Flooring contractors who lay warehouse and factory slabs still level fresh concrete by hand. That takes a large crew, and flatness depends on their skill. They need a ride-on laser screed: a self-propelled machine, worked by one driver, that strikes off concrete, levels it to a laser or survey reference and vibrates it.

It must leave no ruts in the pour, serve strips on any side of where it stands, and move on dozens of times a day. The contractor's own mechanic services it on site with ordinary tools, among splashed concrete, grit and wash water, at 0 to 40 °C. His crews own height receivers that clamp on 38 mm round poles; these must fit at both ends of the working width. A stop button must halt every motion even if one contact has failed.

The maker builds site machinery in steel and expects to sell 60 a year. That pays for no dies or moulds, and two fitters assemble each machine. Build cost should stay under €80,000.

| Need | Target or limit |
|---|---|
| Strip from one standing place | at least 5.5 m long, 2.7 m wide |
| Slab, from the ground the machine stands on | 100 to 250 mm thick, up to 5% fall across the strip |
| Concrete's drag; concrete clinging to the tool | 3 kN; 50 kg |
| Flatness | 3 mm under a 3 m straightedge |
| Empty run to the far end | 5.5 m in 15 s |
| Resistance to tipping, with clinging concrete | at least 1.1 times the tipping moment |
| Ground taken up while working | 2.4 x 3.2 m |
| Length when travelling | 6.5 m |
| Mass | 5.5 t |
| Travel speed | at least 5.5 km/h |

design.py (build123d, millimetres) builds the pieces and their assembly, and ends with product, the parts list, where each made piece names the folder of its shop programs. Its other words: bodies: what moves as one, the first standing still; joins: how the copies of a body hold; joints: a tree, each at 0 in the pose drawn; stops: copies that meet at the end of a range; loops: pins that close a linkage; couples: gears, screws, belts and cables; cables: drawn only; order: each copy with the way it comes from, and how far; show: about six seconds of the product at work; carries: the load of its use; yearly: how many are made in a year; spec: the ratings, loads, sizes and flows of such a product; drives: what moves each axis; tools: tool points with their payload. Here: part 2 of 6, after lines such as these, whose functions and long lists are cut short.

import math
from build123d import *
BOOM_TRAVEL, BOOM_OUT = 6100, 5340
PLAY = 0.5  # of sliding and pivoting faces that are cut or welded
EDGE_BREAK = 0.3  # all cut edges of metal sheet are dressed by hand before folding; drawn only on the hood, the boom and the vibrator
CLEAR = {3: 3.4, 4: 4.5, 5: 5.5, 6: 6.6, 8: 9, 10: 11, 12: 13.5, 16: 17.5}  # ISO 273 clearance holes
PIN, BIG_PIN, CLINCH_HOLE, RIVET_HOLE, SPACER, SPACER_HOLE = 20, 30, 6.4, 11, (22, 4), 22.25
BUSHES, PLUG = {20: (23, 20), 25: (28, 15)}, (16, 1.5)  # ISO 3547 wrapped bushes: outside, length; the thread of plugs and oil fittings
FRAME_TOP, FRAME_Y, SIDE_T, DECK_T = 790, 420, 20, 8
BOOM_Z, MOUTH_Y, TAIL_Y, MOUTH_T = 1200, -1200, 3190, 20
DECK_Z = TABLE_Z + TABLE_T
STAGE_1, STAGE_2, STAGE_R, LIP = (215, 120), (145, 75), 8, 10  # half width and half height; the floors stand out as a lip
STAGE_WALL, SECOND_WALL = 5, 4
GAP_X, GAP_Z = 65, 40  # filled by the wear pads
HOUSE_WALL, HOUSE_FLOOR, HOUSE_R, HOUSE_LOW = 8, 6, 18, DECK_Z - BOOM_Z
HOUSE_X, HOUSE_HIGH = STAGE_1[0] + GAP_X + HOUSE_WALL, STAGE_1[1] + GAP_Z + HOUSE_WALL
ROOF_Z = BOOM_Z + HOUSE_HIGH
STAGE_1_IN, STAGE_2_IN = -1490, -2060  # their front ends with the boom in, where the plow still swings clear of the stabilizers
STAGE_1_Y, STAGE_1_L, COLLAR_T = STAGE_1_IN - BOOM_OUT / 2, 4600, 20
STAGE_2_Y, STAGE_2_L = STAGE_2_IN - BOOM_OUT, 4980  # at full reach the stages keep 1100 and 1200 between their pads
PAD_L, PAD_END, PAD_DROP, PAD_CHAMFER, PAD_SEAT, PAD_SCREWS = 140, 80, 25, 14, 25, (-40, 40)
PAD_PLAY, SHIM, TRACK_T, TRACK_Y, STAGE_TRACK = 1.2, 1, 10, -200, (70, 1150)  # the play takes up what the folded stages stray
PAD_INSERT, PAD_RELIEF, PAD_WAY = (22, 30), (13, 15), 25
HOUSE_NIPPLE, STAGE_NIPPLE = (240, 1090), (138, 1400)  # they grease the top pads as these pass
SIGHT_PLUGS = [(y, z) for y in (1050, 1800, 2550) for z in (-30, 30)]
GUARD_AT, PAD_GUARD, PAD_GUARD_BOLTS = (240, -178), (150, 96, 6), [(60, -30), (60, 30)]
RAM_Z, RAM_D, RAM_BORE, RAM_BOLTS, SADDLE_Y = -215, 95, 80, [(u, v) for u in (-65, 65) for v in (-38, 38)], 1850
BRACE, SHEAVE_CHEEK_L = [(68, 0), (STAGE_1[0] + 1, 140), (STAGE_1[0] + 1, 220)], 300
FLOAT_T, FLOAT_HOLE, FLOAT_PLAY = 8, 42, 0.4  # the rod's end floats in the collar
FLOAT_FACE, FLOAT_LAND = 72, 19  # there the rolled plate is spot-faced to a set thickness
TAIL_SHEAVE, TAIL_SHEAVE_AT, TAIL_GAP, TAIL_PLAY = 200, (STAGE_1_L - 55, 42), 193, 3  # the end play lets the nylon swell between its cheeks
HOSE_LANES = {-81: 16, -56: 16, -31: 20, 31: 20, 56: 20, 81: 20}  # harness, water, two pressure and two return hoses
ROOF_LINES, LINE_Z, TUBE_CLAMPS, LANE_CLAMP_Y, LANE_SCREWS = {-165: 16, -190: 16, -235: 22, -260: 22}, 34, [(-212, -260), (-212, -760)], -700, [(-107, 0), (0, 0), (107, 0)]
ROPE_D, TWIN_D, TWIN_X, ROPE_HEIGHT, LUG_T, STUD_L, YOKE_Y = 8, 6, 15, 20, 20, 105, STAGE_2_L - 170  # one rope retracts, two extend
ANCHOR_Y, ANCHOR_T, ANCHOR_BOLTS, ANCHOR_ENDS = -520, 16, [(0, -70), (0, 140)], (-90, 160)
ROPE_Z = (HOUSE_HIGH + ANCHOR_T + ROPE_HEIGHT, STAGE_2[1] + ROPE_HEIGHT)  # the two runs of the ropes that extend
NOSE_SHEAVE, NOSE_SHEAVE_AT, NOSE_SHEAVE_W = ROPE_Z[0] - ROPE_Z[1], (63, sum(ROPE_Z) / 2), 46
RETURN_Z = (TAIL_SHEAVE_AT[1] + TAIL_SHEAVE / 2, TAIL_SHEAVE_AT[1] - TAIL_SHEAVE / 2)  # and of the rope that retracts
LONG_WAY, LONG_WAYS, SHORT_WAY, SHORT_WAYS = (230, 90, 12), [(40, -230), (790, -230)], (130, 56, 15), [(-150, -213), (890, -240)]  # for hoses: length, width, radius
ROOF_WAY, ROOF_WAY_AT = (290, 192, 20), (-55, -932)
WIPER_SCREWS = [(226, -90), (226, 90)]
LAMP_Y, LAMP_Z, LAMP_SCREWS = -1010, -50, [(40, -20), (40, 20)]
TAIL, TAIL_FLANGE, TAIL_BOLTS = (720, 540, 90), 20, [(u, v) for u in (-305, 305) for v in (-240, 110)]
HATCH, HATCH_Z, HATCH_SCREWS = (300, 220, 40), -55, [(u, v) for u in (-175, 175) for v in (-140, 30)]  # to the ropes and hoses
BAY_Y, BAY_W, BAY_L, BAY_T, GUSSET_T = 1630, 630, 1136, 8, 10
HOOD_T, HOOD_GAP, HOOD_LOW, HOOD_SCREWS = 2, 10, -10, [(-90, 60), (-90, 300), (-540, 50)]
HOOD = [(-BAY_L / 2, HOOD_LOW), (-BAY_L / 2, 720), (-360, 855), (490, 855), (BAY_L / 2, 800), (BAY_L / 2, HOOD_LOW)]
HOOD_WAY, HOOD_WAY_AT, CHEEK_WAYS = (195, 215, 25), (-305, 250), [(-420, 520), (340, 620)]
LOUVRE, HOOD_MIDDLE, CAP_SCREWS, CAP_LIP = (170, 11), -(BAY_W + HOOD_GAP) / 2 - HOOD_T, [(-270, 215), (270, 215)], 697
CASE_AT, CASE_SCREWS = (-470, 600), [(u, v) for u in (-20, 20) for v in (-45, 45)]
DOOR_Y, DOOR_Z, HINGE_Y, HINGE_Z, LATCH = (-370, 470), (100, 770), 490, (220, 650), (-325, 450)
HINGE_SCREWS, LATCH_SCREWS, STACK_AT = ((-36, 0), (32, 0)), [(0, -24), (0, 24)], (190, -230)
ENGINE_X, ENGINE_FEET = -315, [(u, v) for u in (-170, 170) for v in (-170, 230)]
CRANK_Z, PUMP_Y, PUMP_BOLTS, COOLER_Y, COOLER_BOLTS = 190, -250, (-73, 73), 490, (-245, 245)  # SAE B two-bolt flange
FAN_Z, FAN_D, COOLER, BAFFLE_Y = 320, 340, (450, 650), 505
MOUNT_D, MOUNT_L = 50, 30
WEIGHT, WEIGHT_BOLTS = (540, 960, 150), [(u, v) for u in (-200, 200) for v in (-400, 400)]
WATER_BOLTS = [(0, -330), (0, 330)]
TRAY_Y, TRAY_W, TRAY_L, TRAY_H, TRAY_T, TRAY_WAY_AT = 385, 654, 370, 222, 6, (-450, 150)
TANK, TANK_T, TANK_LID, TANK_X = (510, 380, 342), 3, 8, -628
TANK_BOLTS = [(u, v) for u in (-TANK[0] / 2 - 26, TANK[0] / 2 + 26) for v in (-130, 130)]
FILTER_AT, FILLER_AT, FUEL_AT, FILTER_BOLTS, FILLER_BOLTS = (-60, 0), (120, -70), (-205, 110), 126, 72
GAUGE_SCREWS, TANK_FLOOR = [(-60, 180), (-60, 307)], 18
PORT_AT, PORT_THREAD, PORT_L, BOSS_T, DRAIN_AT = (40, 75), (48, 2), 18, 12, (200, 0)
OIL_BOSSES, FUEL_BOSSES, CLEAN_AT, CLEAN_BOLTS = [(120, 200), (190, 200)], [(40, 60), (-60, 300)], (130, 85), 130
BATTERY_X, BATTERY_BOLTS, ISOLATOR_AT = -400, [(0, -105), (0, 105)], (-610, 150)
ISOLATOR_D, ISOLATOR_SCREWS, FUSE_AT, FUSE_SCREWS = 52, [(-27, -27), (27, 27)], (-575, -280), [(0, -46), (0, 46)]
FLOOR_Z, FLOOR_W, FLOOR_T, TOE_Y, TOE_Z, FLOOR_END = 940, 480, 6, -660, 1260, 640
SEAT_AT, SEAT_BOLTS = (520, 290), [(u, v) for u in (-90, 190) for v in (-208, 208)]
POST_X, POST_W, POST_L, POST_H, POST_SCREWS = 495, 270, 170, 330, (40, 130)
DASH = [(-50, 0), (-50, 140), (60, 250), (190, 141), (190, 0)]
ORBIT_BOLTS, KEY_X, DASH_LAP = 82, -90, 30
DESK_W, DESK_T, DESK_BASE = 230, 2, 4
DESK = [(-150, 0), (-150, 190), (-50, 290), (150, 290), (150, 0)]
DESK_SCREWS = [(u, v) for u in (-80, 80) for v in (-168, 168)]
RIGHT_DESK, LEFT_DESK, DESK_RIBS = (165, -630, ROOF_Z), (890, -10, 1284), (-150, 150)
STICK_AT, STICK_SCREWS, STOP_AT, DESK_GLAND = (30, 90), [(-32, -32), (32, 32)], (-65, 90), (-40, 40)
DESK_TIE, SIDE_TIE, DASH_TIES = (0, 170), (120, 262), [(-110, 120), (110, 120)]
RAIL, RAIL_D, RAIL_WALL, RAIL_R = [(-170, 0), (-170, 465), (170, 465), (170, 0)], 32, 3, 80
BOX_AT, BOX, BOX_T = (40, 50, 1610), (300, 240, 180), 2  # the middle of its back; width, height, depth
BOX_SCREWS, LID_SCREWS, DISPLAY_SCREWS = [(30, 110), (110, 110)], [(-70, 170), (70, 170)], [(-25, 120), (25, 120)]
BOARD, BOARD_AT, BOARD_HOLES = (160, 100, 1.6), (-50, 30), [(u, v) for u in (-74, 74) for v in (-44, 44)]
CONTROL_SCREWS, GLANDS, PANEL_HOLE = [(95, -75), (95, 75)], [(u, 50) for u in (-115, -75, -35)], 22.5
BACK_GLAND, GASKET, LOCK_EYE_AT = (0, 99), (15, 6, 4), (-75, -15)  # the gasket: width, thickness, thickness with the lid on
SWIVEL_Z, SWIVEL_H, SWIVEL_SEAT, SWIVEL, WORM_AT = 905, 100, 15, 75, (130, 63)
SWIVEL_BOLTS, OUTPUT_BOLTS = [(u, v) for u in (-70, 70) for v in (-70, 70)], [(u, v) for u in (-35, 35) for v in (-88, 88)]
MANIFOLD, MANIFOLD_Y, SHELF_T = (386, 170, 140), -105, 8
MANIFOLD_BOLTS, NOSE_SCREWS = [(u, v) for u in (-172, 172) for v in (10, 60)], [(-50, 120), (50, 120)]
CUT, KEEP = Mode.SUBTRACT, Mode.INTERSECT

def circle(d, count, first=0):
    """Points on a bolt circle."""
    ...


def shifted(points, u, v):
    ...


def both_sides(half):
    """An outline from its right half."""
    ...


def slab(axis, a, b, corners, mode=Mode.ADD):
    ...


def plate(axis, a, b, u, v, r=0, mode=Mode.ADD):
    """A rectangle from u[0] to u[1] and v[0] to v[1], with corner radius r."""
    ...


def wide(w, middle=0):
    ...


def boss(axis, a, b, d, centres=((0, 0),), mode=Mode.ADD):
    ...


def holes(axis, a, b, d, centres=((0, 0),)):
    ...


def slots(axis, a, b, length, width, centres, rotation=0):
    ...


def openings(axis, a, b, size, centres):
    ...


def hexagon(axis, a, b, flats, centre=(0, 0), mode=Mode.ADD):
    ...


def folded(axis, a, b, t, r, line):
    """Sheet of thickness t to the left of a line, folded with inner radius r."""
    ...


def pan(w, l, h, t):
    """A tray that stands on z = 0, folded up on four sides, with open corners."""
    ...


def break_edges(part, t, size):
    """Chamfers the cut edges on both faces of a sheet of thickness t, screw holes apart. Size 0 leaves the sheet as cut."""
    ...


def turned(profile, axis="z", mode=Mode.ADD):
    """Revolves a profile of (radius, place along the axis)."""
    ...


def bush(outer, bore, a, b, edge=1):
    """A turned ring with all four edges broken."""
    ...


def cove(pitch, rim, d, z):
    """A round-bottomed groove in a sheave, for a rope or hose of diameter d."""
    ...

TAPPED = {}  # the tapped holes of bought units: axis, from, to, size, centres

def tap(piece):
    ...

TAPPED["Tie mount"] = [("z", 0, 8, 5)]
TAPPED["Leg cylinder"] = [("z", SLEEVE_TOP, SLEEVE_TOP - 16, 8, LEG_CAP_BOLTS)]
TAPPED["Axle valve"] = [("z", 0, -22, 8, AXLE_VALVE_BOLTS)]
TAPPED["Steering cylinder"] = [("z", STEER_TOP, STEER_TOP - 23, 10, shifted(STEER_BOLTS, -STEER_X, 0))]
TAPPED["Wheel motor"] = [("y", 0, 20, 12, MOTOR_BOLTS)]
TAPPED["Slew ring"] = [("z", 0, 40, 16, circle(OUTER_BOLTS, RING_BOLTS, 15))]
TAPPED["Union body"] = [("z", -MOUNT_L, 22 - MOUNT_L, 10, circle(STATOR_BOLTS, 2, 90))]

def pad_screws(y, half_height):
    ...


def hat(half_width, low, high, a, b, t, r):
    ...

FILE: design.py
def make_boom_housing(edge=EDGE_BREAK):
    sides, roof = wide(2 * HOUSE_X), (HOUSE_HIGH - HOUSE_WALL, HOUSE_HIGH)
    with BuildPart() as p:
        hat(HOUSE_X, HOUSE_LOW, HOUSE_HIGH, MOUTH_Y, TAIL_Y, HOUSE_WALL, HOUSE_R)
        holes("x", *sides, CLEAR[10], pad_screws(MOUTH_Y + PAD_END, STAGE_1[1]))
        holes("x", *sides, 6, shifted(LAMP_SCREWS, LAMP_Y, LAMP_Z))
        openings("x", -HOUSE_X, 0, LONG_WAY, LONG_WAYS)
        openings("x", 0, HOUSE_X, SHORT_WAY, SHORT_WAYS)
        openings("z", *roof, ROOF_WAY, [ROOF_WAY_AT])
        plate("z", *roof, wide(40), (ANCHOR_Y - 40, ANCHOR_Y + 112), 6, CUT)  # the anchor drops in with its rope on
        holes("z", *roof, CLEAR[10], shifted(ANCHOR_BOLTS, 0, ANCHOR_Y))
        holes("z", *roof, 6, shifted(DESK_SCREWS, *RIGHT_DESK[:2]) + both_sides([HOUSE_NIPPLE]))
        holes("z", *roof, 8, TUBE_CLAMPS)
        holes("z", *roof, CLEAR[6], shifted(LANE_SCREWS, 0, LANE_CLAMP_Y))
        for end, half in ((STAGE_1_IN + STAGE_1_L, STAGE_1), (STAGE_2_IN + STAGE_2_L, STAGE_2)):
            holes("x", *sides, PAD_WAY, pad_screws(end - PAD_END, half[1]))  # to the tail pads' screws, with the boom in
        break_edges(p.part, HOUSE_WALL, edge)
    return p.part


def make_housing_floor():
    with BuildPart() as p:  # open over the slewing ring
        plate("z", 0, HOUSE_FLOOR, wide(2 * (HOUSE_X - HOUSE_WALL)), (MOUTH_Y, TAIL_Y))
        plate("z", 0, HOUSE_FLOOR, wide(500), wide(660), 60, CUT)
    return p.part


def make_boom_track():
    with BuildPart() as p:  # the first stage's pads run on it
        plate("z", -DECK_T, 0, wide(140), (MOUTH_Y, TAIL_Y - 40))
    return p.part


TOP_TRACK_X, STAGE_TRACK_X = HOUSE_X - HOUSE_WALL - HOUSE_R - 60, STAGE_1[0] - STAGE_WALL - STAGE_R - STAGE_TRACK[0] / 2


def make_top_track():
    with BuildPart() as p:  # spreads a top pad's 25 kN along the roof
        plate("z", -TRACK_T, 0, wide(120), (TRACK_Y, TAIL_Y - 40))
        holes("z", -TRACK_T, 0, 12, both_sides(shifted([HOUSE_NIPPLE], -TOP_TRACK_X, 0)))
    return p.part


def make_stage_track():
    w, start = STAGE_TRACK
    with BuildPart() as p:  # notched for the grease
        plate("z", -TRACK_T, 0, wide(w), (start, STAGE_1_L - 140))
        openings("z", -TRACK_T, 0, (24, 14, 5), both_sides([(w / 2, STAGE_NIPPLE[1])]))
    return p.part


def make_track_bolster():
    high = -STAGE_1[1] - GAP_Z - DECK_T - HOUSE_LOW - HOUSE_FLOOR
    with BuildPart() as p:  # under a mouth pad
        plate("y", *wide(12), wide(140), (-high, 0))
    return p.part


def make_mouth_plate(edge=EDGE_BREAK):
    w, h = STAGE_1[0] + GAP_X, STAGE_1[1] + GAP_Z
    with BuildPart() as p:
        slab("y", -MOUTH_T, 0, both_sides([(370, -365, 40), (370, -150, 60), (325, 60, 100), (325, 180, 15)]))
        slab("y", -MOUTH_T, 0, both_sides([(100, 25 - h, 8), (125, -h, 8), (w, -h, 8), (w, h, 8)]), CUT)
        holes("y", -MOUTH_T, 0, RAM_D + 1, [(0, RAM_Z)])
        holes("y", -MOUTH_T, 0, 12, shifted(RAM_BOLTS, 0, RAM_Z))
        holes("y", -MOUTH_T, 0, 8, both_sides(shifted(PAD_GUARD_BOLTS, *GUARD_AT)))
        break_edges(p.part, MOUTH_T, edge)
    return p.part


def make_pad_guard():
    w, h, t = PAD_GUARD
    with BuildPart() as p:  # before a lower mouth pad
        plate("y", *wide(t), wide(w), wide(h), 6)
        holes("y", *wide(t), CLEAR[8], PAD_GUARD_BOLTS)
    return p.part


def make_lifting_eye():
    with BuildPart() as p:
        slab("x", *wide(12), [(0, -350), (150, -350, 40), (150, 150, 100), (135, 292, 60), (5, 292, 60), (0, 180)])
        holes("x", *wide(12), 66, [(70, 228)])
        holes("x", *wide(12), 13, pad_screws(PAD_END, STAGE_1[1]))
    return p.part


def make_ram_saddle():
    with BuildPart() as p:
        slab("y", *wide(10), both_sides([(130, HOUSE_LOW + HOUSE_FLOOR - RAM_Z), (62, 66, 20)]))
        holes("y", *wide(10), RAM_D + 1)
    return p.part


def tail_plate(t, hole):
    plate("y", 0, t, wide(TAIL[0]), wide(TAIL[1], (HOUSE_LOW + HOUSE_HIGH) / 2), 30)
    holes("y", 0, t, hole, TAIL_BOLTS)


def make_tail_flange():
    with BuildPart() as p:
        tail_plate(TAIL_FLANGE, 16)
        plate("y", 0, TAIL_FLANGE, wide(2 * HOUSE_X - 80), (HOUSE_LOW + 40, HOUSE_HIGH - 40), 40, CUT)
    return p.part


def make_tail_weight():
    with BuildPart() as p:  # balances the boom at full reach
        tail_plate(TAIL[2], 18)
        openings("y", 0, TAIL[2], HATCH, [(0, HATCH_Z)])
        holes("y", TAIL[2] - 20, TAIL[2], 8, HATCH_SCREWS)
    return p.part


def make_tail_cover():
    with BuildPart() as p:
        plate("y", 0, 2, wide(HATCH[0] + 80), wide(HATCH[1] + 30, HATCH_Z), 20)
        holes("y", 0, 2, CLEAR[8], HATCH_SCREWS)
    return p.part


def make_boom_cylinder():
    with BuildPart() as p:  # origin on its front flange; a counterbalance cartridge in each end
        boss("y", 0, BOOM_TRAVEL / 2 + 130, RAM_D)
        plate("y", -20, 0, wide(160), wide(108), 10)
        boss("y", -45, -20, 84)
        holes("y", -45, 15, 50)
        holes("y", 15, BOOM_TRAVEL / 2 + 95, RAM_BORE)
        holes("y", -20, 0, CLEAR[12], RAM_BOLTS)
    return p.part


def make_boom_rod():
    piston = MOUTH_Y - MOUTH_T + 15 + (BOOM_TRAVEL - BOOM_OUT) / 2 - STAGE_1_Y - FLOAT_T
    with BuildPart() as p:  # origin on the shoulder behind its M30 stud
        turned([(0, -72), (15, -72), (15, 0), (24.9, 0), (24.9, piston), (RAM_BORE / 2 - 0.1, piston), (RAM_BORE / 2 - 0.1, piston + 80), (0, piston + 80)], "y")
    return p.part


FLOAT_L = (FLOAT_LAND + FLOAT_PLAY) / 2


def make_float_bush():
    r = FLOAT_HOLE / 2 - 3
    with BuildPart() as p:  # the nut clamps two of them on each other, so that the stage can shift on its pads without bending the rod
        turned([(15.25, -FLOAT_L), (r - 0.5, -FLOAT_L), (r, 0.5 - FLOAT_L), (r, 0), (32, 0), (32, FLOAT_T - 1), (31, FLOAT_T), (15.25, FLOAT_T)])
    return p.part


def make_first_stage():
    w, h = STAGE_1
    with BuildPart() as p:
        hat(w, STAGE_WALL - h, h, 0, STAGE_1_L, STAGE_WALL, STAGE_R)
        holes("x", -w, w, CLEAR[10], pad_screws(PAD_END, STAGE_2[1]))
        holes("x", -w, w, CLEAR[10], pad_screws(STAGE_1_L - PAD_END, h))
        holes("x", -w, w, PLUG[0], SIGHT_PLUGS)
        holes("x", -w, w, PAD_WAY, pad_screws(STAGE_2_IN + STAGE_2_L - PAD_END - STAGE_1_IN, STAGE_2[1]))
        holes("x", -w, w, 46, [TAIL_SHEAVE_AT])  # way in for the tail pin
        holes("z", 0, h, 6, both_sides([STAGE_NIPPLE]))
        plate("z", 0, h, wide(NOSE_SHEAVE_W), (-10, 2 * NOSE_SHEAVE_AT[0]), 8, CUT)
        plate("z", 0, h, wide(TAIL_GAP), (STAGE_1_L - 170, STAGE_1_L + 20), 10, CUT)
    return p.part


def make_sight_plug():
    with BuildPart() as p:
        turned([(0, 0.5 - STAGE_WALL), (PLUG[0] / 2, 0.5 - STAGE_WALL), (PLUG[0] / 2, 0), (12, 0), (12, 3), (9, 5), (0, 5)])
        hexagon("z", 0, 5, 8, mode=CUT)
    return p.part


def stage_floor(w, t, start, length):
    """The walls stand on it. Its lips stop short of the tail pads."""
    stop = length - PAD_END - PAD_L / 2 - 10
    slab("z", 0, t, both_sides([*([(w, 0), (w, start)] if start else []), (w + LIP, start), (w + LIP, stop), (w, stop), (w, length)]))


def make_first_floor(edge=EDGE_BREAK):
    with BuildPart() as p:
        stage_floor(STAGE_1[0], STAGE_WALL, 0, STAGE_1_L)
        break_edges(p.part, STAGE_WALL, edge)
    return p.part


def make_boom_collar():
    w, h = STAGE_1
    with BuildPart() as p:  # its top bar keeps the ropes in the nose sheave
        slab("y", -COLLAR_T, 0, both_sides([(BRACE[0][0], RAM_Z - 48, 30), (w + 25, -h - 20, 15), (w + 25, h + 20, 15)]))
        plate("y", -COLLAR_T, 0, wide(2 * (w - STAGE_WALL)), wide(2 * (h - STAGE_WALL)), 6, CUT)
        holes("y", -COLLAR_T, 0, FLOAT_HOLE, [(0, RAM_Z)])
        holes("y", -COLLAR_T, -FLOAT_LAND, FLOAT_FACE, [(0, RAM_Z)])
        holes("y", -COLLAR_T, 0, 8, both_sides(WIPER_SCREWS))
    return p.part


def make_collar_brace():
    with BuildPart() as p:  # leads the ram's force to the side walls, and runs on under them
        folded("z", RAM_Z - 48, -STAGE_1[1], 8, 12, both_sides(BRACE[::-1])[::-1])
        holes("y", 0, 8, 72, [(0, RAM_Z)])
    return p.part


def make_boom_wiper():
    w, h = STAGE_1[0] + 25, STAGE_1[1] + 20
    with BuildPart() as p:
        plate("y", *wide(6), (1, w), (-h, h), 10)
        plate("y", *wide(6), (-20, STAGE_2[0] + 3), wide(2 * STAGE_2[1] + 6), 4, CUT)
        plate("y", *wide(6), (100, STAGE_2[0] + LIP + 3), (-STAGE_2[1] - 3, SECOND_WALL + 4 - STAGE_2[1]), 2, CUT)
        holes("y", *wide(6), CLEAR[8], WIPER_SCREWS)
    return p.part


def make_sheave_cheek():
    with BuildPart() as p:  # butts on the collar; its long tail spreads the ropes' pull along the roof
        low, front = STAGE_1[1] - NOSE_SHEAVE_AT[1], -NOSE_SHEAVE_AT[0]
        rear = front + SHEAVE_CHEEK_L
        slab("x", *wide(8), [(front, low), (rear, low), (rear, low + 6), *both_sides([(28, 32, 22)]), (front, low + 20)])
        holes("x", *wide(8), BIG_PIN)
    return p.part


def make_nose_sheave():
    rim = NOSE_SHEAVE + 2 * TWIN_D
    with BuildPart() as p:  # 18 rope diameters across
        bush(rim, BIG_PIN, *wide(NOSE_SHEAVE_W - 2 * PLAY))
        for x in (-TWIN_X, TWIN_X):
            cove(NOSE_SHEAVE, rim, TWIN_D, x)
    return p.part


def make_tail_cheek():
    with BuildPart() as p:
        plate("x", *wide(12), wide(110), wide(2 * (STAGE_1[1] - STAGE_WALL)))
        holes("x", *wide(12), BIG_PIN, [(0, TAIL_SHEAVE_AT[1])])
    return p.part


def make_tail_sheave():
    rim = TAIL_SHEAVE + 14
    with BuildPart() as p:  # turns the retract rope and six lines back into the boom
        bush(rim, BIG_PIN + 0.2, *wide(TAIL_GAP - TAIL_PLAY))
        for lane, d in {0: ROPE_D, **HOSE_LANES}.items():
            cove(TAIL_SHEAVE, rim, d, lane)
    return p.part


def make_rope_yoke():
    w, h = (v - SECOND_WALL for v in STAGE_2)
    with BuildPart() as p:  # closes the second stage's tail and takes the three ropes
        slab("y", *wide(LUG_T), both_sides([(w, -h), (w, h - 10), (w - 10, h), (2 * TWIN_X, h), (2 * TWIN_X, ROPE_Z[1] + 15, 10)]))
        holes("y", *wide(LUG_T), CLEAR[12], [*both_sides([(TWIN_X, ROPE_Z[1])]), (0, RETURN_Z[1])])
        openings("y", *wide(LUG_T), (84, 120, 10), both_sides([(60, -42)]))
    return p.part


def make_rope_anchor():
    shoulder = HOUSE_HIGH + ANCHOR_T
    with BuildPart() as p:
        slab("y", *wide(LUG_T), both_sides([(18, RETURN_Z[0] - 15, 10), (18, shoulder), (2 * TWIN_X, shoulder), (2 * TWIN_X, ROPE_Z[0] + 18, 10)]))
        holes("y", *wide(LUG_T), CLEAR[12], [*both_sides([(TWIN_X, ROPE_Z[0])]), (0, RETURN_Z[0])])
    return p.part


def make_anchor_plate():
    with BuildPart() as p:
        plate("z", 0, ANCHOR_T, wide(80), ANCHOR_ENDS, 10)
        plate("z", 0, ANCHOR_T, wide(36.4), wide(LUG_T + 0.4), mode=CUT)
        holes("z", 0, ANCHOR_T, CLEAR[10], ANCHOR_BOLTS)
    return p.part


def make_anchor_stop():
    with BuildPart() as p:  # takes the ropes' pull off the anchor's bolts
        plate("z", 0, 12, wide(80), wide(30), 3)
    return p.part


def make_tube_clamp():
    x = TUBE_CLAMPS[0][0]
    with BuildPart() as p:  # in two halves
        plate("y", *wide(30), wide(128), (0, 52), 4)
        for line, d in ROOF_LINES.items():
            holes("y", *wide(30), d, [(line - x, LINE_Z)])
        holes("z", 0, 52, CLEAR[8])
    return p.part


TAPPED["Lane clamp"] = [("z", 0, -14, 6, LANE_SCREWS)]


def make_lane_clamp():
    with BuildPart() as p:  # hangs under the roof and keeps the hoses taut on the tail sheave
        plate("y", *wide(30), wide(230), (-33, 0), 4)
        for lane, d in HOSE_LANES.items():
            holes("y", *wide(30), d, [(lane, RETURN_Z[0] - HOUSE_HIGH + HOUSE_WALL)])
        tap("Lane clamp")
    return p.part


def make_rope_stud():
    with BuildPart() as p:  # swaged on the rope
        boss("z", -35, 35, 12)
        boss("z", 35, STUD_L, 14)
    return p.part


def wear_pad(inside, u, v):
    """An angle of nylon round a corner of the inner stage, which lies at the origin; it reaches out to u and up to v."""
    slab("y", *wide(PAD_L), [(-70, inside), (inside, inside), (inside, -45), (u, -45), (u, v - PAD_CHAMFER), (u - PAD_CHAMFER, v), (-70, v)])


PAD_HOLES = [(u, -PAD_DROP) for u in PAD_SCREWS]


def make_mouth_pad():
    with BuildPart() as p:
        wear_pad(PAD_PLAY, GAP_X - SHIM, GAP_Z - SHIM)
        plate("y", *wide(PAD_L), (0, PAD_RELIEF[0]), (PAD_PLAY - PAD_RELIEF[1], PAD_PLAY), mode=CUT)  # for the floor's lip
        holes("x", GAP_X - SHIM - PAD_INSERT[1], GAP_X, PAD_INSERT[0], PAD_HOLES)
    return p.part


def make_pad_insert():
    d, length = PAD_INSERT
    with BuildPart() as p:  # 0.1 tight in the pad; the bolt clamps it to the wall
        turned([(5, -length), (d / 2 - 1, -length), (d / 2 + 0.05, 1 - length), (d / 2 + 0.05, 0), (5, 0)])
    return p.part


def tail_pad(inside, u, v):
    with BuildPart() as p:
        wear_pad(inside, u, v)
        holes("x", 0, GAP_X, 15, PAD_HOLES)
        holes("x", inside + PAD_SEAT, GAP_X, 22, PAD_HOLES)
    return p.part


def make_top_pad():
    return tail_pad(SHIM, GAP_X - PAD_PLAY, GAP_Z - TRACK_T - PAD_PLAY)


def make_tail_pad():
    return tail_pad(0, GAP_X - PAD_PLAY - SHIM, GAP_Z - PAD_PLAY)


def shim(r, line):
    with BuildPart() as p:
        folded("y", *wide(PAD_L), SHIM, r, line)
        holes("x", 0, GAP_X, CLEAR[10], PAD_HOLES)
    return p.part


def make_mouth_shim():
    return shim(HOUSE_R - SHIM, [(GAP_X, -45), (GAP_X, GAP_Z), (-70, GAP_Z)])


def make_top_shim():
    return shim(1, [(-70, 0), (0, 0), (0, -45)])


def make_pad_backer():
    with BuildPart() as p:
        plate("z", 0, 10, wide(110), wide(24), 5)
        holes("z", 0, 10, 10, [(u, 0) for u in PAD_SCREWS])
    return p.part


def make_pad_sleeve():
    with BuildPart() as p:  # takes the screw's preload off the nylon
        turned([(5.5, -PAD_SEAT), (6.9, -PAD_SEAT), (7.4, 0.5 - PAD_SEAT), (7.4, 0), (10.75, 0), (10.75, 5), (5.5, 5)])
    return p.part


def make_second_stage(edge=EDGE_BREAK):
    w, h = STAGE_2
    with BuildPart() as p:
        hat(w, SECOND_WALL - h, h, 0, STAGE_2_L, SECOND_WALL, STAGE_R)
        holes("x", -w, w, CLEAR[10], pad_screws(STAGE_2_L - PAD_END, h))
        plate("z", 0, h, wide(4 * TWIN_X + 0.4), wide(LUG_T + 0.4, YOKE_Y), mode=CUT)
        plate("z", 0, h, wide(196), (170, 380), 20, CUT)  # the hoses rise to the manifold
        break_edges(p.part, SECOND_WALL, edge)
    return p.part


def make_second_floor(edge=EDGE_BREAK):
    with BuildPart() as p:
        stage_floor(STAGE_2[0], SECOND_WALL, 380, STAGE_2_L)
        break_edges(p.part, SECOND_WALL, edge)
    return p.part


# ---- Nose (origin on the swivel axis)
def make_tip_plate():
    with BuildPart() as p:
        plate("y", -6, 0, wide(2 * STAGE_2[0] - 4), wide(2 * STAGE_2[1] - 4), 10)
    return p.part


def make_nose_side():
    low = SWIVEL_Z + SWIVEL_H + SWIVEL_SEAT - BOOM_Z
    with BuildPart() as p:
        slab("x", *wide(10), [(-105, low), (120, low), (240, -60, 40), (240, 50, 20), (-105, 50, 20)])
    return p.part


def make_swivel_seat():
    with BuildPart() as p:
        plate("z", 0, SWIVEL_SEAT, wide(330), wide(270), 15)
        holes("z", 0, SWIVEL_SEAT, CLEAR[12], SWIVEL_BOLTS)
    return p.part


TAPPED["Swivel drive"] = [("z", SWIVEL_H, SWIVEL_H - 25, 12, SWIVEL_BOLTS)]
TAPPED["Swivel ring"] = [("z", 0, 22, 12, OUTPUT_BOLTS)]


def make_swivel_drive():
    with BuildPart() as p:  # enclosed worm and its orbital motor
        boss("z", 28.2, SWIVEL_H, 250)
        boss("x", -50, 95, 66, [WORM_AT])
        boss("x", -150, -50, 70, [WORM_AT])
        holes("z", 28, 60, 170)
        tap("Swivel drive")
    return p.part


def make_swivel_ring():
    with BuildPart() as p:
        turned([(0, 0), (112, 0), (112, 28), (84.9, 28), (84.9, 59.8), (0, 59.8)])
        tap("Swivel ring")
    return p.part


def make_manifold_shelf():
    with BuildPart() as p:
        plate("z", 0, SHELF_T, wide(MANIFOLD[0]), (-15, MANIFOLD[1] / 2), 10)
        holes("z", 0, SHELF_T, CLEAR[8], MANIFOLD_BOLTS)
    return p.part


DROP_X = [-150 + 300 * k / 11 for k in range(12)]  # the twelve hoses under the nose
DROP_BOW = 200  # they bow out from the nose: their slack for the swivel
TAPPED["Head manifold"] = [("z", 0, 20, 8, MANIFOLD_BOLTS), *[("x", s * MANIFOLD[0] / 2, s * (MANIFOLD[0] / 2 - 14), 6, NOSE_SCREWS) for s in (-1, 1)]]


def make_head_manifold():
    w, l, h = MANIFOLD
    with BuildPart() as p:
        plate("z", 0, h, wide(w), wide(l))
        boss("z", h, h + 75, 38, [(u, v) for u in range(-150, 151, 60) for v in (-40, 40)])  # solenoids
        plate("z", 0, 45, wide(336), (-l, -40), mode=CUT)
        tap("Head manifold")
    return p.part


def make_hose_fitting():
    with BuildPart() as p:
        hexagon("z", 20, 45, 22)
        boss("z", -30, 20, 21)
        holes("z", -30, 45, 10)
    return p.part


def make_nose_cover():
    w, l, _ = MANIFOLD
    with BuildPart() as p:  # origin on its top, upside down
        pan(w + 4, l + 34, 143, 2)
        holes("x", *wide(w + 4), CLEAR[6], NOSE_SCREWS)
    return p.part


# ================================================================ Upper works
# The bays' origin is on the housing's wall, level with its underside; they reach toward -x.
def bay_deck():
    folded("y", *wide(BAY_L), BAY_T, 18, [(-BAY_W, 80), (-BAY_W, 0), (0, 0)])


def make_engine_deck():
    with BuildPart() as p:
        bay_deck()
        holes("z", 0, BAY_T, CLEAR[10], shifted(ENGINE_FEET, ENGINE_X, 0))
        holes("z", 0, BAY_T, 8, [(ENGINE_X + u, COOLER_Y) for u in COOLER_BOLTS])
        holes("z", 0, BAY_T, 6, shifted(FUSE_SCREWS, *FUSE_AT))
        plate("z", 0, BAY_T, wide(200, ENGINE_X), (-120, 200), 30, CUT)  # under the sump
    return p.part


def make_weight_deck():
    with BuildPart() as p:
        bay_deck()
        holes("z", 0, BAY_T, CLEAR[16], shifted(WEIGHT_BOLTS, -BAY_W / 2 + 15, 0))
    return p.part


def make_bay_gusset():
    edge = BAY_T - BAY_W
    with BuildPart() as p:
        slab("y", *wide(GUSSET_T), [(0, BAY_T), (0, 430), (-130, 430, 30), (-215, 130, 60), (edge, 80), (edge, BAY_T + 20), (edge + 20, BAY_T)])
        holes("y", *wide(GUSSET_T), 8, HOOD_SCREWS)
    return p.part


def make_counterweight():
    w, l, t = WEIGHT
    with BuildPart() as p:  # balances the boom
        plate("z", 0, t, wide(w), wide(l), 60)
        holes("z", 0, 45, 16, WEIGHT_BOLTS)
        holes("z", t - 25, t, 8, WATER_BOLTS)
    return p.part


def make_water_tank():
    with BuildPart() as p:  # feeds the spray bar
        plate("z", 0, 260, wide(400), wide(600), 50)
        fillet(p.edges().group_by(Axis.Z)[-1], 40)
        plate("z", 0, 10, wide(120), wide(700), 15)
        boss("z", 260, 285, 110, [(0, -150)])
        boss("y", 60, 240, 85, [(0, 300)])
        holes("z", 0, 10, CLEAR[8], WATER_BOLTS)
    return p.part


TAPPED["Rubber mount"] = [("z", 0, 13, 10), ("z", MOUNT_L, MOUNT_L - 13, 10)]


def make_rubber_mount():
    with BuildPart() as p:
        boss("z", 0, MOUNT_L, MOUNT_D)
        tap("Rubber mount")
    return p.part


TAPPED["Engine"] = [("y", PUMP_Y, PUMP_Y + 25, 12, [(u, CRANK_Z) for u in PUMP_BOLTS])]


def make_engine():
    with BuildPart() as p:  # origin between its feet, flywheel toward -y
        plate("z", -10, 90, wide(180), (-110, 190), 25)
        plate("z", 90, 370, wide(250), (-170, 290), 20)
        plate("z", 370, 470, wide(190), (-160, 280), 15)
        plate("z", 470, 525, wide(130), (-140, 260), 40)
        boss("y", PUMP_Y, -170, 310, [(0, CRANK_Z)])
        holes("y", PUMP_Y, PUMP_Y + 12, 101.6, [(0, CRANK_Z)])
        holes("y", PUMP_Y, PUMP_Y + 45, 22.2, [(0, CRANK_Z)])
        for x, y in ENGINE_FEET:
            s = math.copysign(1, x)
            slab("y", *wide(60, y), [(x + s * 28, 0), (x + s * 28, 8), (x - s * 28, 8), (x - s * 40, 130), (x - s * 55, 130), (x - s * 45, 0)])
        holes("z", 0, 8, CLEAR[10], ENGINE_FEET)
        boss("y", 290, 330, 130, [(0, CRANK_Z - 30)])  # crank pulley
        boss("y", 290, 380, 70, [(0, FAN_Z)])
        boss("y", 380, 410, FAN_D, [(0, FAN_Z)])  # fan, blowing through the cooler
        boss("y", 160, 310, 120, [(-170, 380)])  # alternator
        boss("y", -170, 20, 90, [(-160, 240)])  # starter
        boss("y", -280, 120, 150, [(STACK_AT[0] - 30, 470)])  # silencer in its heat shield
        boss("z", 470, 822, 50, [STACK_AT])  # tail pipe, flush with the hood
        boss("y", -120, 180, 150, [(-110, 570)])  # air cleaner
        tap("Engine")
    return p.part


def make_pump():
    with BuildPart() as p:
        boss("y", 0, 10, 101.5)
        boss("y", 10, 41, 22.2)  # 13-tooth spline, in the flywheel's coupling
        slab("y", -14, 0, [(-98, 0, 18), (0, -70, 62), (98, 0, 18), (0, 70, 62)])
        plate("y", -90, -14, wide(112), wide(112), 30)
        plate("y", -230, -90, wide(150), (-70, 80), 20)
        plate("z", 80, 125, wide(50), (-220, -110), 6)
        holes("y", -14, 0, CLEAR[12], [(u, 0) for u in PUMP_BOLTS])
    return p.part


def make_cooler():
    (w, h), fan = COOLER, [(0, FAN_Z + MOUNT_L)]
    with BuildPart() as p:  # water and oil cores, one behind the other, and the fan's shroud
        plate("y", *wide(80), wide(w), (0, h), 12)
        plate("z", 0, 6, wide(540), wide(60), 8)
        boss("z", h, h + 25, 50, [(120, -15)])
        plate("y", 34, 40, wide(w - 60), (100, h - 60), 5, CUT)
        plate("y", -70, -40, wide(w - 20), (100, h - 60), 12)
        plate("y", -68, -40, wide(w - 24), (102, h - 62), 10, CUT)
        boss("y", -95, -70, FAN_D + 24, fan)
        holes("y", -95, -68, FAN_D + 20, fan)
        holes("z", 0, 6, CLEAR[8], [(u, 0) for u in COOLER_BOLTS])
    return p.part


HOOD_SLOPE = math.degrees(math.atan2(HOOD[2][1] - HOOD[1][1], HOOD[2][0] - HOOD[1][0]))
SLOPE_PLACE = Pos(HOOD_MIDDLE, *HOOD[1]) * Rot(HOOD_SLOPE, 0, 0)  # on the hood's inner face, +y up its slope


def make_hood(edge=EDGE_BREAK):
    front, rear = wide(BAY_L + 2 * HOOD_T)
    with BuildPart() as p:
        folded("x", -BAY_W - HOOD_T, -HOOD_GAP - HOOD_T, HOOD_T, 3, HOOD)
        slots("y", front, 0, 115, 10, [(-510, z) for z in range(150, 560, 20)] + [(-382, z) for z in range(390, 560, 20)])
        slots("y", front, 0, 26, 10, [(-426, z) for z in range(150, 380, 20)])
        slots("y", 0, rear, *LOUVRE, [(x, z) for x, low in ((-520, 150), (-335, 150), (-150, 438)) for z in range(low, 770, 16)])  # 0.18 m2 for the cooler's air
        openings("y", front, 0, HOOD_WAY, [HOOD_WAY_AT])
        holes("y", front, rear, CLEAR[8], HOOD_SCREWS)
        holes("z", 800, 900, 76, shifted([STACK_AT], ENGINE_X, 0))
        with BuildSketch(Plane(SLOPE_PLACE)) as hatch:  # to the air cleaner
            with Locations((0, 120)):
                RectangleRounded(480, 160, 20)
        extrude(hatch.sketch, 5, both=True, mode=CUT)
        slanted_holes(SLOPE_PLACE, CLINCH_HOLE, CAP_SCREWS)
        holes("y", front, 0, CLINCH_HOLE, [(HOOD_MIDDLE, CAP_LIP)])
        break_edges(p.part, HOOD_T, edge)
    return p.part

def make_hood_cap():
    (y, z), top = HOOD[1], (SLOPE_PLACE * Pos(0, 240, HOOD_T)).position
    knee = z + HOOD_T * math.tan(math.radians(90 - HOOD_SLOPE) / 2)
    with BuildPart() as p:
        folded("x", *wide(BAY_W - 20, HOOD_MIDDLE), HOOD_T, 5, [(y - HOOD_T, CAP_LIP - 15), (y - HOOD_T, knee), (top.Y, top.Z)])
        slanted_holes(SLOPE_PLACE, CLEAR[5], CAP_SCREWS)
        holes("y", y - 2 * HOOD_T, y, CLEAR[5], [(HOOD_MIDDLE, CAP_LIP)])
    return p.part


def make_hood_baffle():
    (left, right), top, wall, cheek = wide(COOLER[0] + 6, ENGINE_X), BAY_T + COOLER[1] + 3, -BAY_W - HOOD_T, -HOOD_GAP - HOOD_T
    with BuildPart() as p:  # closes the hood round the cooler, so that hot air can't turn back
        slab("y", *wide(HOOD_T), [(wall, 84), (30 - BAY_W, 84), (30 - BAY_W, 22), (left, 22), (left, top), (right, top), (right, 22), (cheek, 22), (cheek, 841), (wall, 841)])
    return p.part


TAPPED["Manual case"] = [("x", 0, 8, 5, CASE_SCREWS)]


def make_manual_case():
    with BuildPart() as p:
        plate("x", 0, 30, wide(120), (-130, 100), 10)
        tap("Manual case")
    return p.part


def hood_outline(low):
    return [(HOOD[0][0] - 1, low), *[(y + math.copysign(1, y), z + 1, 4) for y, z in HOOD[1:-1]], (HOOD[-1][0] + 1, low)]


def make_hood_side(edge=EDGE_BREAK):
    with BuildPart() as p:
        slab("x", -HOOD_T, 0, hood_outline(HOOD_LOW))
        plate("x", -HOOD_T, 0, DOOR_Y, DOOR_Z, 15, CUT)
        holes("x", -HOOD_T, 0, CLEAR[5], [(HINGE_Y + HINGE_SCREWS[1][0], z) for z in HINGE_Z] + shifted(CASE_SCREWS, *CASE_AT))
        break_edges(p.part, HOOD_T, edge)
    return p.part


def make_hood_cheek(edge=EDGE_BREAK):
    with BuildPart() as p:
        slab("x", -HOOD_T, 0, hood_outline(ROOF_Z - DECK_Z - 16))
        openings("x", -HOOD_T, 0, SHORT_WAY, CHEEK_WAYS)
        slots("x", -HOOD_T, 0, *LOUVRE, [(y, z) for y in (-220, -35, 150) for z in range(600, 790, 16)])  # air inlet
        break_edges(p.part, HOOD_T, edge)
    return p.part


def make_hood_door(edge=EDGE_BREAK):
    with BuildPart() as p:
        plate("x", -HOOD_T, 0, (DOOR_Y[0] - 12, DOOR_Y[1] + 12), (DOOR_Z[0] - 12, DOOR_Z[1] + 12), 20)
        holes("x", -HOOD_T, 0, CLEAR[5], [(HINGE_Y + HINGE_SCREWS[0][0], z) for z in HINGE_Z])
        holes("x", -HOOD_T, 0, CLEAR[5], shifted(LATCH_SCREWS, *LATCH))
        holes("x", -HOOD_T, 0, 29, [LATCH])
        break_edges(p.part, HOOD_T, edge)
    return p.part


TAPPED["Door leaf"] = [("x", -HOOD_T, -HOOD_T - 7, 5, HINGE_SCREWS[:1])]
TAPPED["Door hinge"] = [("x", 0, -9, 5, HINGE_SCREWS[1:])]
TAPPED["Door latch"] = [("x", 0, 10, 5, LATCH_SCREWS)]
KNUCKLE, DOOR_SWING = (-8, 0), 166


def make_door_hinge():
    with BuildPart() as p:
        plate("x", -9, 0, (8.3, 44), wide(70))
        for ends in ((-35, -14.2), (14.2, 35)):
            plate("x", -9, 0, (0, 9), ends)
            boss("z", *ends, 16, [KNUCKLE])
        boss("z", *wide(70), 6, [KNUCKLE])
        tap("Door hinge")
    return p.part


def make_door_leaf():
    with BuildPart() as p:
        plate("x", -9, -HOOD_T, (-48, -8.3), wide(70))
        plate("x", -9, -HOOD_T, (-9, 0), wide(28))
        boss("z", *wide(28), 15.6, [KNUCKLE])
        holes("z", *wide(28), 6.1, [KNUCKLE])
        tap("Door leaf")
    return p.part


def make_door_latch():
    with BuildPart() as p:
        plate("x", 0, 14, wide(34), wide(66), 12)
        boss("x", -14, 0, 28)
        boss("x", 14, 17, 5, [(-13, -11.5), (11.5, 13)])  # stops
        holes("x", -14, 14, 12.1)
        tap("Door latch")
    return p.part


def make_latch_cam():
    with BuildPart() as p:  # reaches behind the hood's side
        boss("x", -14.1, 14.1, 12)
        boss("x", -18, -14.1, 26)
        plate("x", -28, -18, wide(6), wide(24))
        boss("x", 14.1, 17, 18)
        slab("z", *wide(18), [(14.1, 0), (17, 0), (17, -40), (5, -52), (5, -68), (HOOD_T, -68), (HOOD_T, -50), (14.1, -38)])
    return p.part


def make_tray():
    with BuildPart() as p:
        folded("x", -TRAY_W, 0, TRAY_T, 14, [(-TRAY_L / 2, TRAY_H), (-TRAY_L / 2, 0), (TRAY_L / 2, 0), (TRAY_L / 2, TRAY_H)])
        openings("y", *wide(TRAY_L), LONG_WAY, [TRAY_WAY_AT])
        holes("y", 0, TRAY_L, ISOLATOR_D + 2, [ISOLATOR_AT])
        holes("y", 0, TRAY_L, 6, shifted(ISOLATOR_SCREWS, *ISOLATOR_AT))
        holes("z", 0, TRAY_T, CLEAR[8], shifted(BATTERY_BOLTS, BATTERY_X, 0))
    return p.part


def make_tank_shelf():
    with BuildPart() as p:
        plate("z", 0, DECK_T, (-TRAY_W, 0), wide(TRAY_L + 10))
        holes("z", 0, DECK_T, 8, shifted(TANK_BOLTS, TANK_X + HOUSE_X, 0))
        holes("z", 0, DECK_T, 50, shifted([DRAIN_AT], TANK_X + HOUSE_X, 0))
    return p.part


def make_battery():
    with BuildPart() as p:  # size L3, with B13 ledges
        plate("z", 0, 10.5, wide(278), wide(175), 4)
        plate("z", 0, 170, wide(278), wide(162), 8)
        boss("z", 170, 190, 18, [(-105, 55), (105, 55)])
    return p.part


TAPPED["Battery clamp"] = [("z", 1, 22, 8, BATTERY_BOLTS[1:])]


def make_battery_clamp():
    with BuildPart() as p:  # rocks on its heel onto the ledge
        slab("x", *wide(60), [(81, 10.5), (88, 10.5), (88, 1), (116, 1), (116, 0), (122, 0), (122, 22), (81, 22)])
        tap("Battery clamp")
    return p.part


def make_isolator():
    with BuildPart() as p:
        plate("z", 0, 6, wide(70), wide(70), 8)
        boss("z", -40, 16, ISOLATOR_D)
        plate("z", 16, 34, wide(60), wide(12), 5)
        holes("z", 0, 6, CLEAR[6], ISOLATOR_SCREWS)
    return p.part


def make_fuse_holder():
    with BuildPart() as p:
        plate("z", 0, 6, wide(34), wide(110), 8)
        plate("z", 6, 30, wide(34), wide(70), 5)
        holes("z", 0, 6, CLEAR[6], FUSE_SCREWS)
    return p.part


# ---- The oil tank, and the fuel tank under the seat
def tank_shell(bosses):
    w, l, h = TANK
    folded("x", *wide(w), TANK_T, 4, [(-l / 2, h), (-l / 2, TANK_FLOOR), (l / 2, TANK_FLOOR), (l / 2, h)])
    holes("y", 0, l, 20, bosses)
    holes("z", 0, h, 20, [DRAIN_AT])


def make_tank_shell():
    with BuildPart() as p:
        tank_shell(OIL_BOSSES)
        holes("y", 0, TANK[1], 58, [PORT_AT])
    return p.part


def make_fuel_shell():
    with BuildPart() as p:
        tank_shell(FUEL_BOSSES)
    return p.part


def make_tank_baffle():
    w, floor = TANK[1] / 2 - TANK_T, TANK_FLOOR + TANK_T
    with BuildPart() as p:  # between the return filter and the strainer
        slab("x", *wide(TANK_T), both_sides([(w - 70, floor), (w, floor + 70), (w, 240)]))
    return p.part


def tank_end():
    folded("y", *wide(TANK[1]), TANK_T, 4, [(0, TANK[2]), (0, 0), (44, 0)])
    holes("z", 0, TANK_T, CLEAR[8], shifted(TANK_BOLTS[2:], -TANK[0] / 2, 0))


def make_tank_end():
    with BuildPart() as p:
        tank_end()
    return p.part


def make_gauge_end():
    with BuildPart() as p:
        tank_end()
        holes("x", 0, TANK_T, CLEAR[10], GAUGE_SCREWS)
    return p.part


def make_tank_port():
    r = PORT_THREAD[0] / 2
    with BuildPart() as p:
        turned([(r, -TANK_T), (28.9, -TANK_T), (28.9, 0), (35, 0), (35, PORT_L - 1), (34, PORT_L), (r + 1, PORT_L), (r, PORT_L - 1)])
    return p.part


def make_suction_valve():
    with BuildPart() as p:  # strainer inside the tank, ball valve and hose tail outside
        turned([(0, -170), (22, -170), (22, -PORT_L), (PORT_THREAD[0] / 2, -PORT_L), (PORT_THREAD[0] / 2, 0), (31, 0), (31, 70), (21, 70), (21, 110), (19, 110), (19, -160), (0, -160)])
        hexagon("z", 0, 14, 65)
        holes("z", 0, 14, 38)
        slab("y", *wide(20), [(-30, 30), (-48, 30), (-48, 130), (-43, 130), (-43, 50), (-30, 50)])
    return p.part


def make_tank_boss():
    with BuildPart() as p:
        boss("z", 0, BOSS_T, 40)
        holes("z", 0, BOSS_T, PLUG[0])
    return p.part


def boss_fitting():
    boss("z", -BOSS_T, 0, PLUG[0])
    hexagon("z", 0, 7, 22)


def make_drain_plug():
    with BuildPart() as p:
        boss_fitting()
    return p.part


def make_hose_tail():
    with BuildPart() as p:
        boss_fitting()
        boss("z", 7, 35, 10)
        holes("z", -BOSS_T, 35, 7)
    return p.part


def make_fuel_cock():
    with BuildPart() as p:
        boss_fitting()
        boss("z", 7, 35, 22)
        boss("z", 35, 60, 10)
        plate("x", 9, 22, wide(8), (14, 50), 2)
        holes("z", -BOSS_T, 60, 7)
    return p.part


def make_cleaning_cover():
    with BuildPart() as p:
        boss("z", 0, 5, CLEAN_BOLTS + 20)
        holes("z", 0, 5, CLEAR[6], circle(CLEAN_BOLTS, 6))
    return p.part


def filler_holes(where):
    holes("z", 0, TANK_LID, 50, [where])
    holes("z", 0, TANK_LID, 5, shifted(circle(FILLER_BOLTS, 3), *where))


def make_oil_lid():
    with BuildPart() as p:
        plate("z", 0, TANK_LID, wide(TANK[0] + 10), wide(TANK[1] + 6), 6)
        holes("z", 0, TANK_LID, 90, [FILTER_AT])
        holes("z", 0, TANK_LID, 8, shifted(circle(FILTER_BOLTS, 2), *FILTER_AT))
        filler_holes(FILLER_AT)
        holes("z", 0, TANK_LID, 110, [CLEAN_AT])
        holes("z", 0, TANK_LID, 6, shifted(circle(CLEAN_BOLTS, 6), *CLEAN_AT))
    return p.part


def make_fuel_lid():
    with BuildPart() as p:  # carries the seat
        plate("z", 0, TANK_LID, wide(TANK[0] + 20), wide(TANK[1] + 70), 15)
        holes("z", 0, TANK_LID, CLEAR[8], SEAT_BOLTS)
        filler_holes(FUEL_AT)
    return p.part


def make_return_filter():
    with BuildPart() as p:
        turned([(0, -200), (44, -200), (44, 0), (52, 0), (52, 62), (56, 62), (56, 76), (14, 82), (14, 94), (0, 94)])
        plate("z", 0, 10, wide(156), wide(44), 15)
        boss("y", 0, 75, 44, [(0, 36)])
        holes("z", 0, 10, CLEAR[8], circle(FILTER_BOLTS, 2))
    return p.part


def make_filler_cap():
    with BuildPart() as p:
        turned([(0, -80), (24, -80), (24, 0), (43, 0), (43, 4), (24, 4), (24, 22), (29, 22), (29, 52, 8), (0, 52)])
        holes("z", 0, 4, CLEAR[5], circle(FILLER_BOLTS, 3))
    return p.part


def make_sight_gauge():
    (y, low), (_, high) = GAUGE_SCREWS
    with BuildPart() as p:
        plate("x", 0, 17, wide(32, y), (low - 16, high + 16), 14)
        holes("x", 0, 17, CLEAR[10], GAUGE_SCREWS)
    return p.part


def make_gauge_bolt():
    with BuildPart() as p:  # hollow: it lets the oil into the gauge
        hexagon("z", 0, 7, 17)
        boss("z", -28, 0, 10)
        holes("z", -28, -6, 4)
        holes("x", -5, 5, 3, [(0, -9)])
    return p.part


# ---- Operator's place
def make_footwell():
    high = TOE_Z - FLOOR_Z
    with BuildPart() as p:
        folded("x", 0, FLOOR_W, FLOOR_T, 14, [(TOE_Y + POST_L + 20, high), (TOE_Y, high), (TOE_Y, 0), (FLOOR_END, 0)])
        plate("z", -10, high + 10, (POST_X + POST_W / 2 + 10 - HOUSE_X, FLOOR_W + 30), (TOE_Y - 30, TOE_Y + POST_L + 40), 15, CUT)
        holes("z", 0, FLOOR_T, CLEAR[8], [(SEAT_AT[0] - HOUSE_X + v, SEAT_AT[1] + u) for u, v in TANK_BOLTS])
        holes("z", 0, FLOOR_T, 50, [(SEAT_AT[0] - HOUSE_X + DRAIN_AT[1], SEAT_AT[1] - DRAIN_AT[0])])
    return p.part


def make_floor_rib():
    with BuildPart() as p:
        slab("y", *wide(12), [(0, 0), (0, DECK_Z - FLOOR_Z), (200, DECK_Z - FLOOR_Z), (FLOOR_W - 10, -18), (FLOOR_W - 10, 0)])
    return p.part


def make_desk_rib():
    low, post, tip, top = DECK_Z - FLOOR_Z, FLOOR_W + 50, LEFT_DESK[0] + 150 - HOUSE_X, LEFT_DESK[2] - FLOOR_T - FLOOR_Z
    with BuildPart() as p:  # carries the floor, the left desk and the handrail
        slab("y", *wide(12), [(0, 0), (0, low), (post, low, 30), (post, top - 45, 25), (tip, top - 15), (tip, top), (FLOOR_W + 15, top), (FLOOR_W, top - 15), (FLOOR_W, 0)])
    return p.part


TAPPED["Seat"] = [("z", 0, 18, 8, [(v, -u) for u, v in SEAT_BOLTS])]


def make_seat():
    with BuildPart() as p:  # faces -y; origin on the fuel tank's lid
        plate("z", 0, 18, wide(440), (-215, 115), 15)
        plate("z", 18, 120, wide(300), (-200, 100), 30)
        with BuildPart(mode=Mode.PRIVATE) as cushion:
            plate("z", 120, 205, wide(460), (-290, 150), 70)
            fillet(cushion.edges().group_by(Axis.Z)[-1], 35)
        with BuildPart(mode=Mode.PRIVATE) as back:
            slab("x", *wide(450), [(60, 150), (190, 150, 25), (275, 610, 40), (180, 620, 40)])
            slab("y", 0, 300, both_sides([(222, 100), (222, 400, 200), (185, 612, 90)]), KEEP)
        add([cushion.part, back.part])
        tap("Seat")
    return p.part


def make_console_post():
    w = POST_W / 2
    with BuildPart() as p:
        folded("z", 0, POST_H, 3, 4, [(-w, POST_L), (-w, 0), (w, 0), (w, POST_L)])
        holes("x", -w, w, CLEAR[6], [(y, POST_H - DASH_LAP / 2) for y in POST_SCREWS])
    return p.part


WHEEL_PLACE = Pos(0, (DASH[2][0] + DASH[3][0]) / 2, (DASH[2][1] + DASH[3][1]) / 2) * Rot(-math.degrees(math.atan2(DASH[2][1] - DASH[3][1], DASH[3][0] - DASH[2][0])), 0, 0)
KNOB_PLACE = Pos(0, (DESK[1][0] + DESK[2][0]) / 2, (DESK[1][1] + DESK[2][1]) / 2) * Rot(45, 0, 0)


def slanted_holes(place, d, centres):
    with BuildSketch(Plane(place)) as sketch:
        with Locations(*centres):
            Circle(d / 2)
    extrude(sketch.sketch, 5, both=True, mode=CUT)


def make_dash():
    with BuildPart() as p:
        folded("x", *wide(POST_W), DESK_T, 3, DASH)
        slanted_holes(WHEEL_PLACE, 46, [(0, 0)])
        slanted_holes(WHEEL_PLACE, CLEAR[8], circle(ORBIT_BOLTS, 4, 45))
        slanted_holes(WHEEL_PLACE, PANEL_HOLE, [(KEY_X, 0)])
        holes("y", DASH[0][0] - DESK_T, 0, CLEAR[5], DASH_TIES)
    return p.part


def make_dash_side():
    with BuildPart() as p:
        slab("x", *wide(DESK_T), [(DASH[0][0] - 1, 0), *[(y + math.copysign(1, y), z + 1, 4) for y, z in DASH[1:-1]], (DASH[-1][0] + 1, 0)])
        holes("x", *wide(DESK_T), CLEAR[6], [(y, DASH_LAP / 2) for y in POST_SCREWS])
    return p.part


TAPPED["Steering unit"] = [("z", 0, -16, 8, circle(ORBIT_BOLTS, 4, 45))]


def make_steering_unit():
    with BuildPart() as p:
        plate("z", -125, 0, wide(82), wide(82), 8)
        holes("z", -30, 0, 22)
        tap("Steering unit")
    return p.part


def make_steering_column():
    with BuildPart() as p:
        plate("z", DESK_T, DESK_T + 4, wide(82), wide(82), 8)
        boss("z", DESK_T, 85, 45)
        holes("z", 0, 85, 22)
        holes("z", 0, 85, CLEAR[8], circle(ORBIT_BOLTS, 4, 45))
    return p.part


def make_steering_shaft():
    with BuildPart() as p:
        turned([(0, -29.8), (10.9, -29.8), (10.9, 90), (8, 90), (8, 140), (0, 140)])
        hexagon("z", 90, 110, 18)
    return p.part


def make_steering_wheel():
    with BuildPart() as p:
        with Locations((0, 0, 40)):
            Torus(155, 13)
        boss("z", 0, 30, 60)
        with BuildPart(mode=Mode.PRIVATE) as spoke:
            slab("x", *wide(22), [(22, 12), (152, 35), (152, 45), (22, 24)])
        with Locations(*[Rot(0, 0, 120 * k) for k in range(3)]):
            add(spoke.part)
        holes("z", 0, 30, 16.2)
        hexagon("z", 0, 21, 18.1, mode=CUT)
    return p.part


def make_desk():
    with BuildPart() as p:
        folded("x", *wide(DESK_W - 2 * DESK_T), DESK_T, 3, DESK[::-1])
        top = DESK[2][1] - DESK_T, DESK[2][1]
        holes("z", *top, 62, [STICK_AT])
        holes("z", *top, CLINCH_HOLE, shifted(STICK_SCREWS, *STICK_AT))
        holes("z", *top, PANEL_HOLE, [STOP_AT])
        slanted_holes(KNOB_PLACE, PANEL_HOLE, [(0, 0)])
        holes("y", 0, DESK[-1][0], PANEL_HOLE, [DESK_GLAND])
        holes("y", DESK[0][0], 0, CLEAR[5], [DESK_TIE])
    return p.part


def make_desk_side():
    with BuildPart() as p:
        slab("x", *wide(DESK_T), [DESK[0], *[(y, z, 5) for y, z in DESK[1:-1]], DESK[-1]])
        holes("x", *wide(DESK_T), CLEAR[5], [SIDE_TIE])
    return p.part


def make_desk_base():
    with BuildPart() as p:
        plate("z", -DESK_BASE, 0, wide(DESK_W + 6), wide(366), 8)
        plate("z", -DESK_BASE, 0, wide(200), wide(270), 15, CUT)
        holes("z", -DESK_BASE, 0, CLEAR[6], DESK_SCREWS)
    return p.part


def make_desk_bracket():
    x, _, z = LEFT_DESK
    inner = HOUSE_X + FLOOR_W - FLOOR_T - x
    with BuildPart() as p:  # origin under the left desk
        folded("y", *wide(390), FLOOR_T, 14, [(160, 0), (inner, 0), (inner, FLOOR_Z + FLOOR_T - z)])
        holes("z", -FLOOR_T, 0, 6, DESK_SCREWS)
    return p.part


def make_handrail():
    with BuildPart() as p:
        with BuildLine(Plane.XZ) as path:
            FilletPolyline(*RAIL, radius=RAIL_R)
        with BuildSketch():
            with Locations(RAIL[0]):
                Circle(RAIL_D / 2)
                Circle(RAIL_D / 2 - RAIL_WALL, mode=CUT)
        sweep(path=path.line)
    return p.part


def make_joystick():
    with BuildPart() as p:
        plate("z", 0, 5, wide(82), wide(82), 8)
        turned([(0, -70), (30, -70), (30, 5), (28, 12), (9, 45), (7, 60), (16, 70, 10), (19, 135, 14), (0, 135)])
        holes("z", 0, 5, CLEAR[5], STICK_SCREWS)
    return p.part


def panel_part(head, behind=40):
    """A 22 mm panel fitting: its head stands on z = 0, its M22 thread goes through the panel."""
    with BuildPart() as p:
        turned([(0, -behind), (9.5, -behind), (9.5, -16), (11, -16), (11, 0), *head])
    return p.part


def make_stop_button():
    return panel_part([(15, 0), (15, 12), (11, 12), (11, 20), (20, 22), (20, 32, 6), (0, 34)])


def make_key_switch():
    return panel_part([(15, 0), (15, 8), (5, 10), (5, 30), (0, 30)])


def make_speed_knob():
    return panel_part([(16, 0), (16, 6), (8, 6), (8, 22), (34, 22), (34, 34, 5), (0, 34)])


def make_lamp_switch():
    return panel_part([(15, 0), (15, 10), (4, 12), (5, 32), (0, 32)])


def make_cable_gland():
    with BuildPart() as p:
        turned([(7.5, -12), (11, -12), (11, 0), (15, 0), (15, 18), (11, 26), (7.5, 26)])
    return p.part


def make_panel_nut():
    with BuildPart() as p:
        hexagon("z", 0, 5, 27)
        holes("z", 0, 5, 22)
    return p.part


# ---- Electrical box: it lies on its back, with +y up and +z toward the boom's tip
def make_box_post():
    high = BOX_AT[2] - BOX[1] / 2 - ROOF_Z
    with BuildPart() as p:
        folded("x", 10, 130, 6, 14, [(-85, 0), (-20, 0), (-20, high), (-150, high)])
        holes("z", high - 6, high, CLEAR[8], [(u, -v) for u, v in BOX_SCREWS])
    return p.part


def make_electric_box():
    w, h, d = BOX
    with BuildPart() as p:
        folded("x", *wide(w - 2 * BOX_T), BOX_T, BOX_T, [(-h / 2, d), (-h / 2, 0), (h / 2, 0), (h / 2, d)])
        holes("z", 0, BOX_T, 4.2, shifted(BOARD_HOLES, *BOARD_AT))
        holes("z", 0, BOX_T, CLEAR[6], CONTROL_SCREWS)
        holes("z", 0, BOX_T, PANEL_HOLE, [BACK_GLAND])
        holes("y", -h, 0, CLEAR[8], BOX_SCREWS)
        holes("y", -h, 0, PANEL_HOLE, GLANDS)
        holes("y", 0, h, CLEAR[6], DISPLAY_SCREWS)
    return p.part


def make_box_side():
    _, h, d = BOX
    with BuildPart() as p:  # welded tight all round
        slab("x", *wide(BOX_T), both_sides([(h / 2, 0, 2 * BOX_T), (h / 2, d)]))
        holes("x", *wide(BOX_T), CLINCH_HOLE, LID_SCREWS)
    return p.part


def make_box_lid():
    w, h, d = BOX
    with BuildPart() as p:
        pan(w + 2 * BOX_T, h + 2 * BOX_T + 1, 28, BOX_T)
        holes("x", -w, w, CLEAR[5], [(u, d + GASKET[2] + BOX_T - v) for u, v in LID_SCREWS])
        holes("z", 0, BOX_T, CLEAR[5], [LOCK_EYE_AT])
    return p.part


def make_lid_gasket():
    (w, h, _), (strip, t, _) = BOX, GASKET
    with BuildPart() as p:
        plate("z", 0, t, wide(w - 1), wide(h - 1))
        plate("z", 0, t, wide(w - 1 - 2 * strip), wide(h - 1 - 2 * strip), mode=CUT)
    return p.part


TAPPED["Lock eye"] = [("z", 0, 8, 5)]


def make_lock_eye():
    with BuildPart() as p:
        boss("z", 0, 10, 16)
        plate("x", *wide(4), wide(16), (4, 30), 7)
        holes("x", *wide(4), 8, [(0, 21)])
        tap("Lock eye")
    return p.part


def make_standoff():
    with BuildPart() as p:
        boss("z", 0, 8, 4.2)
        holes("z", 0, 8, 3)
    return p.part


def make_power_board():
    with BuildPart() as p:
        plate("z", 0, BOARD[2], wide(BOARD[0]), wide(BOARD[1]), 3)
        holes("z", 0, BOARD[2], 3.2, BOARD_HOLES)
    return p.part
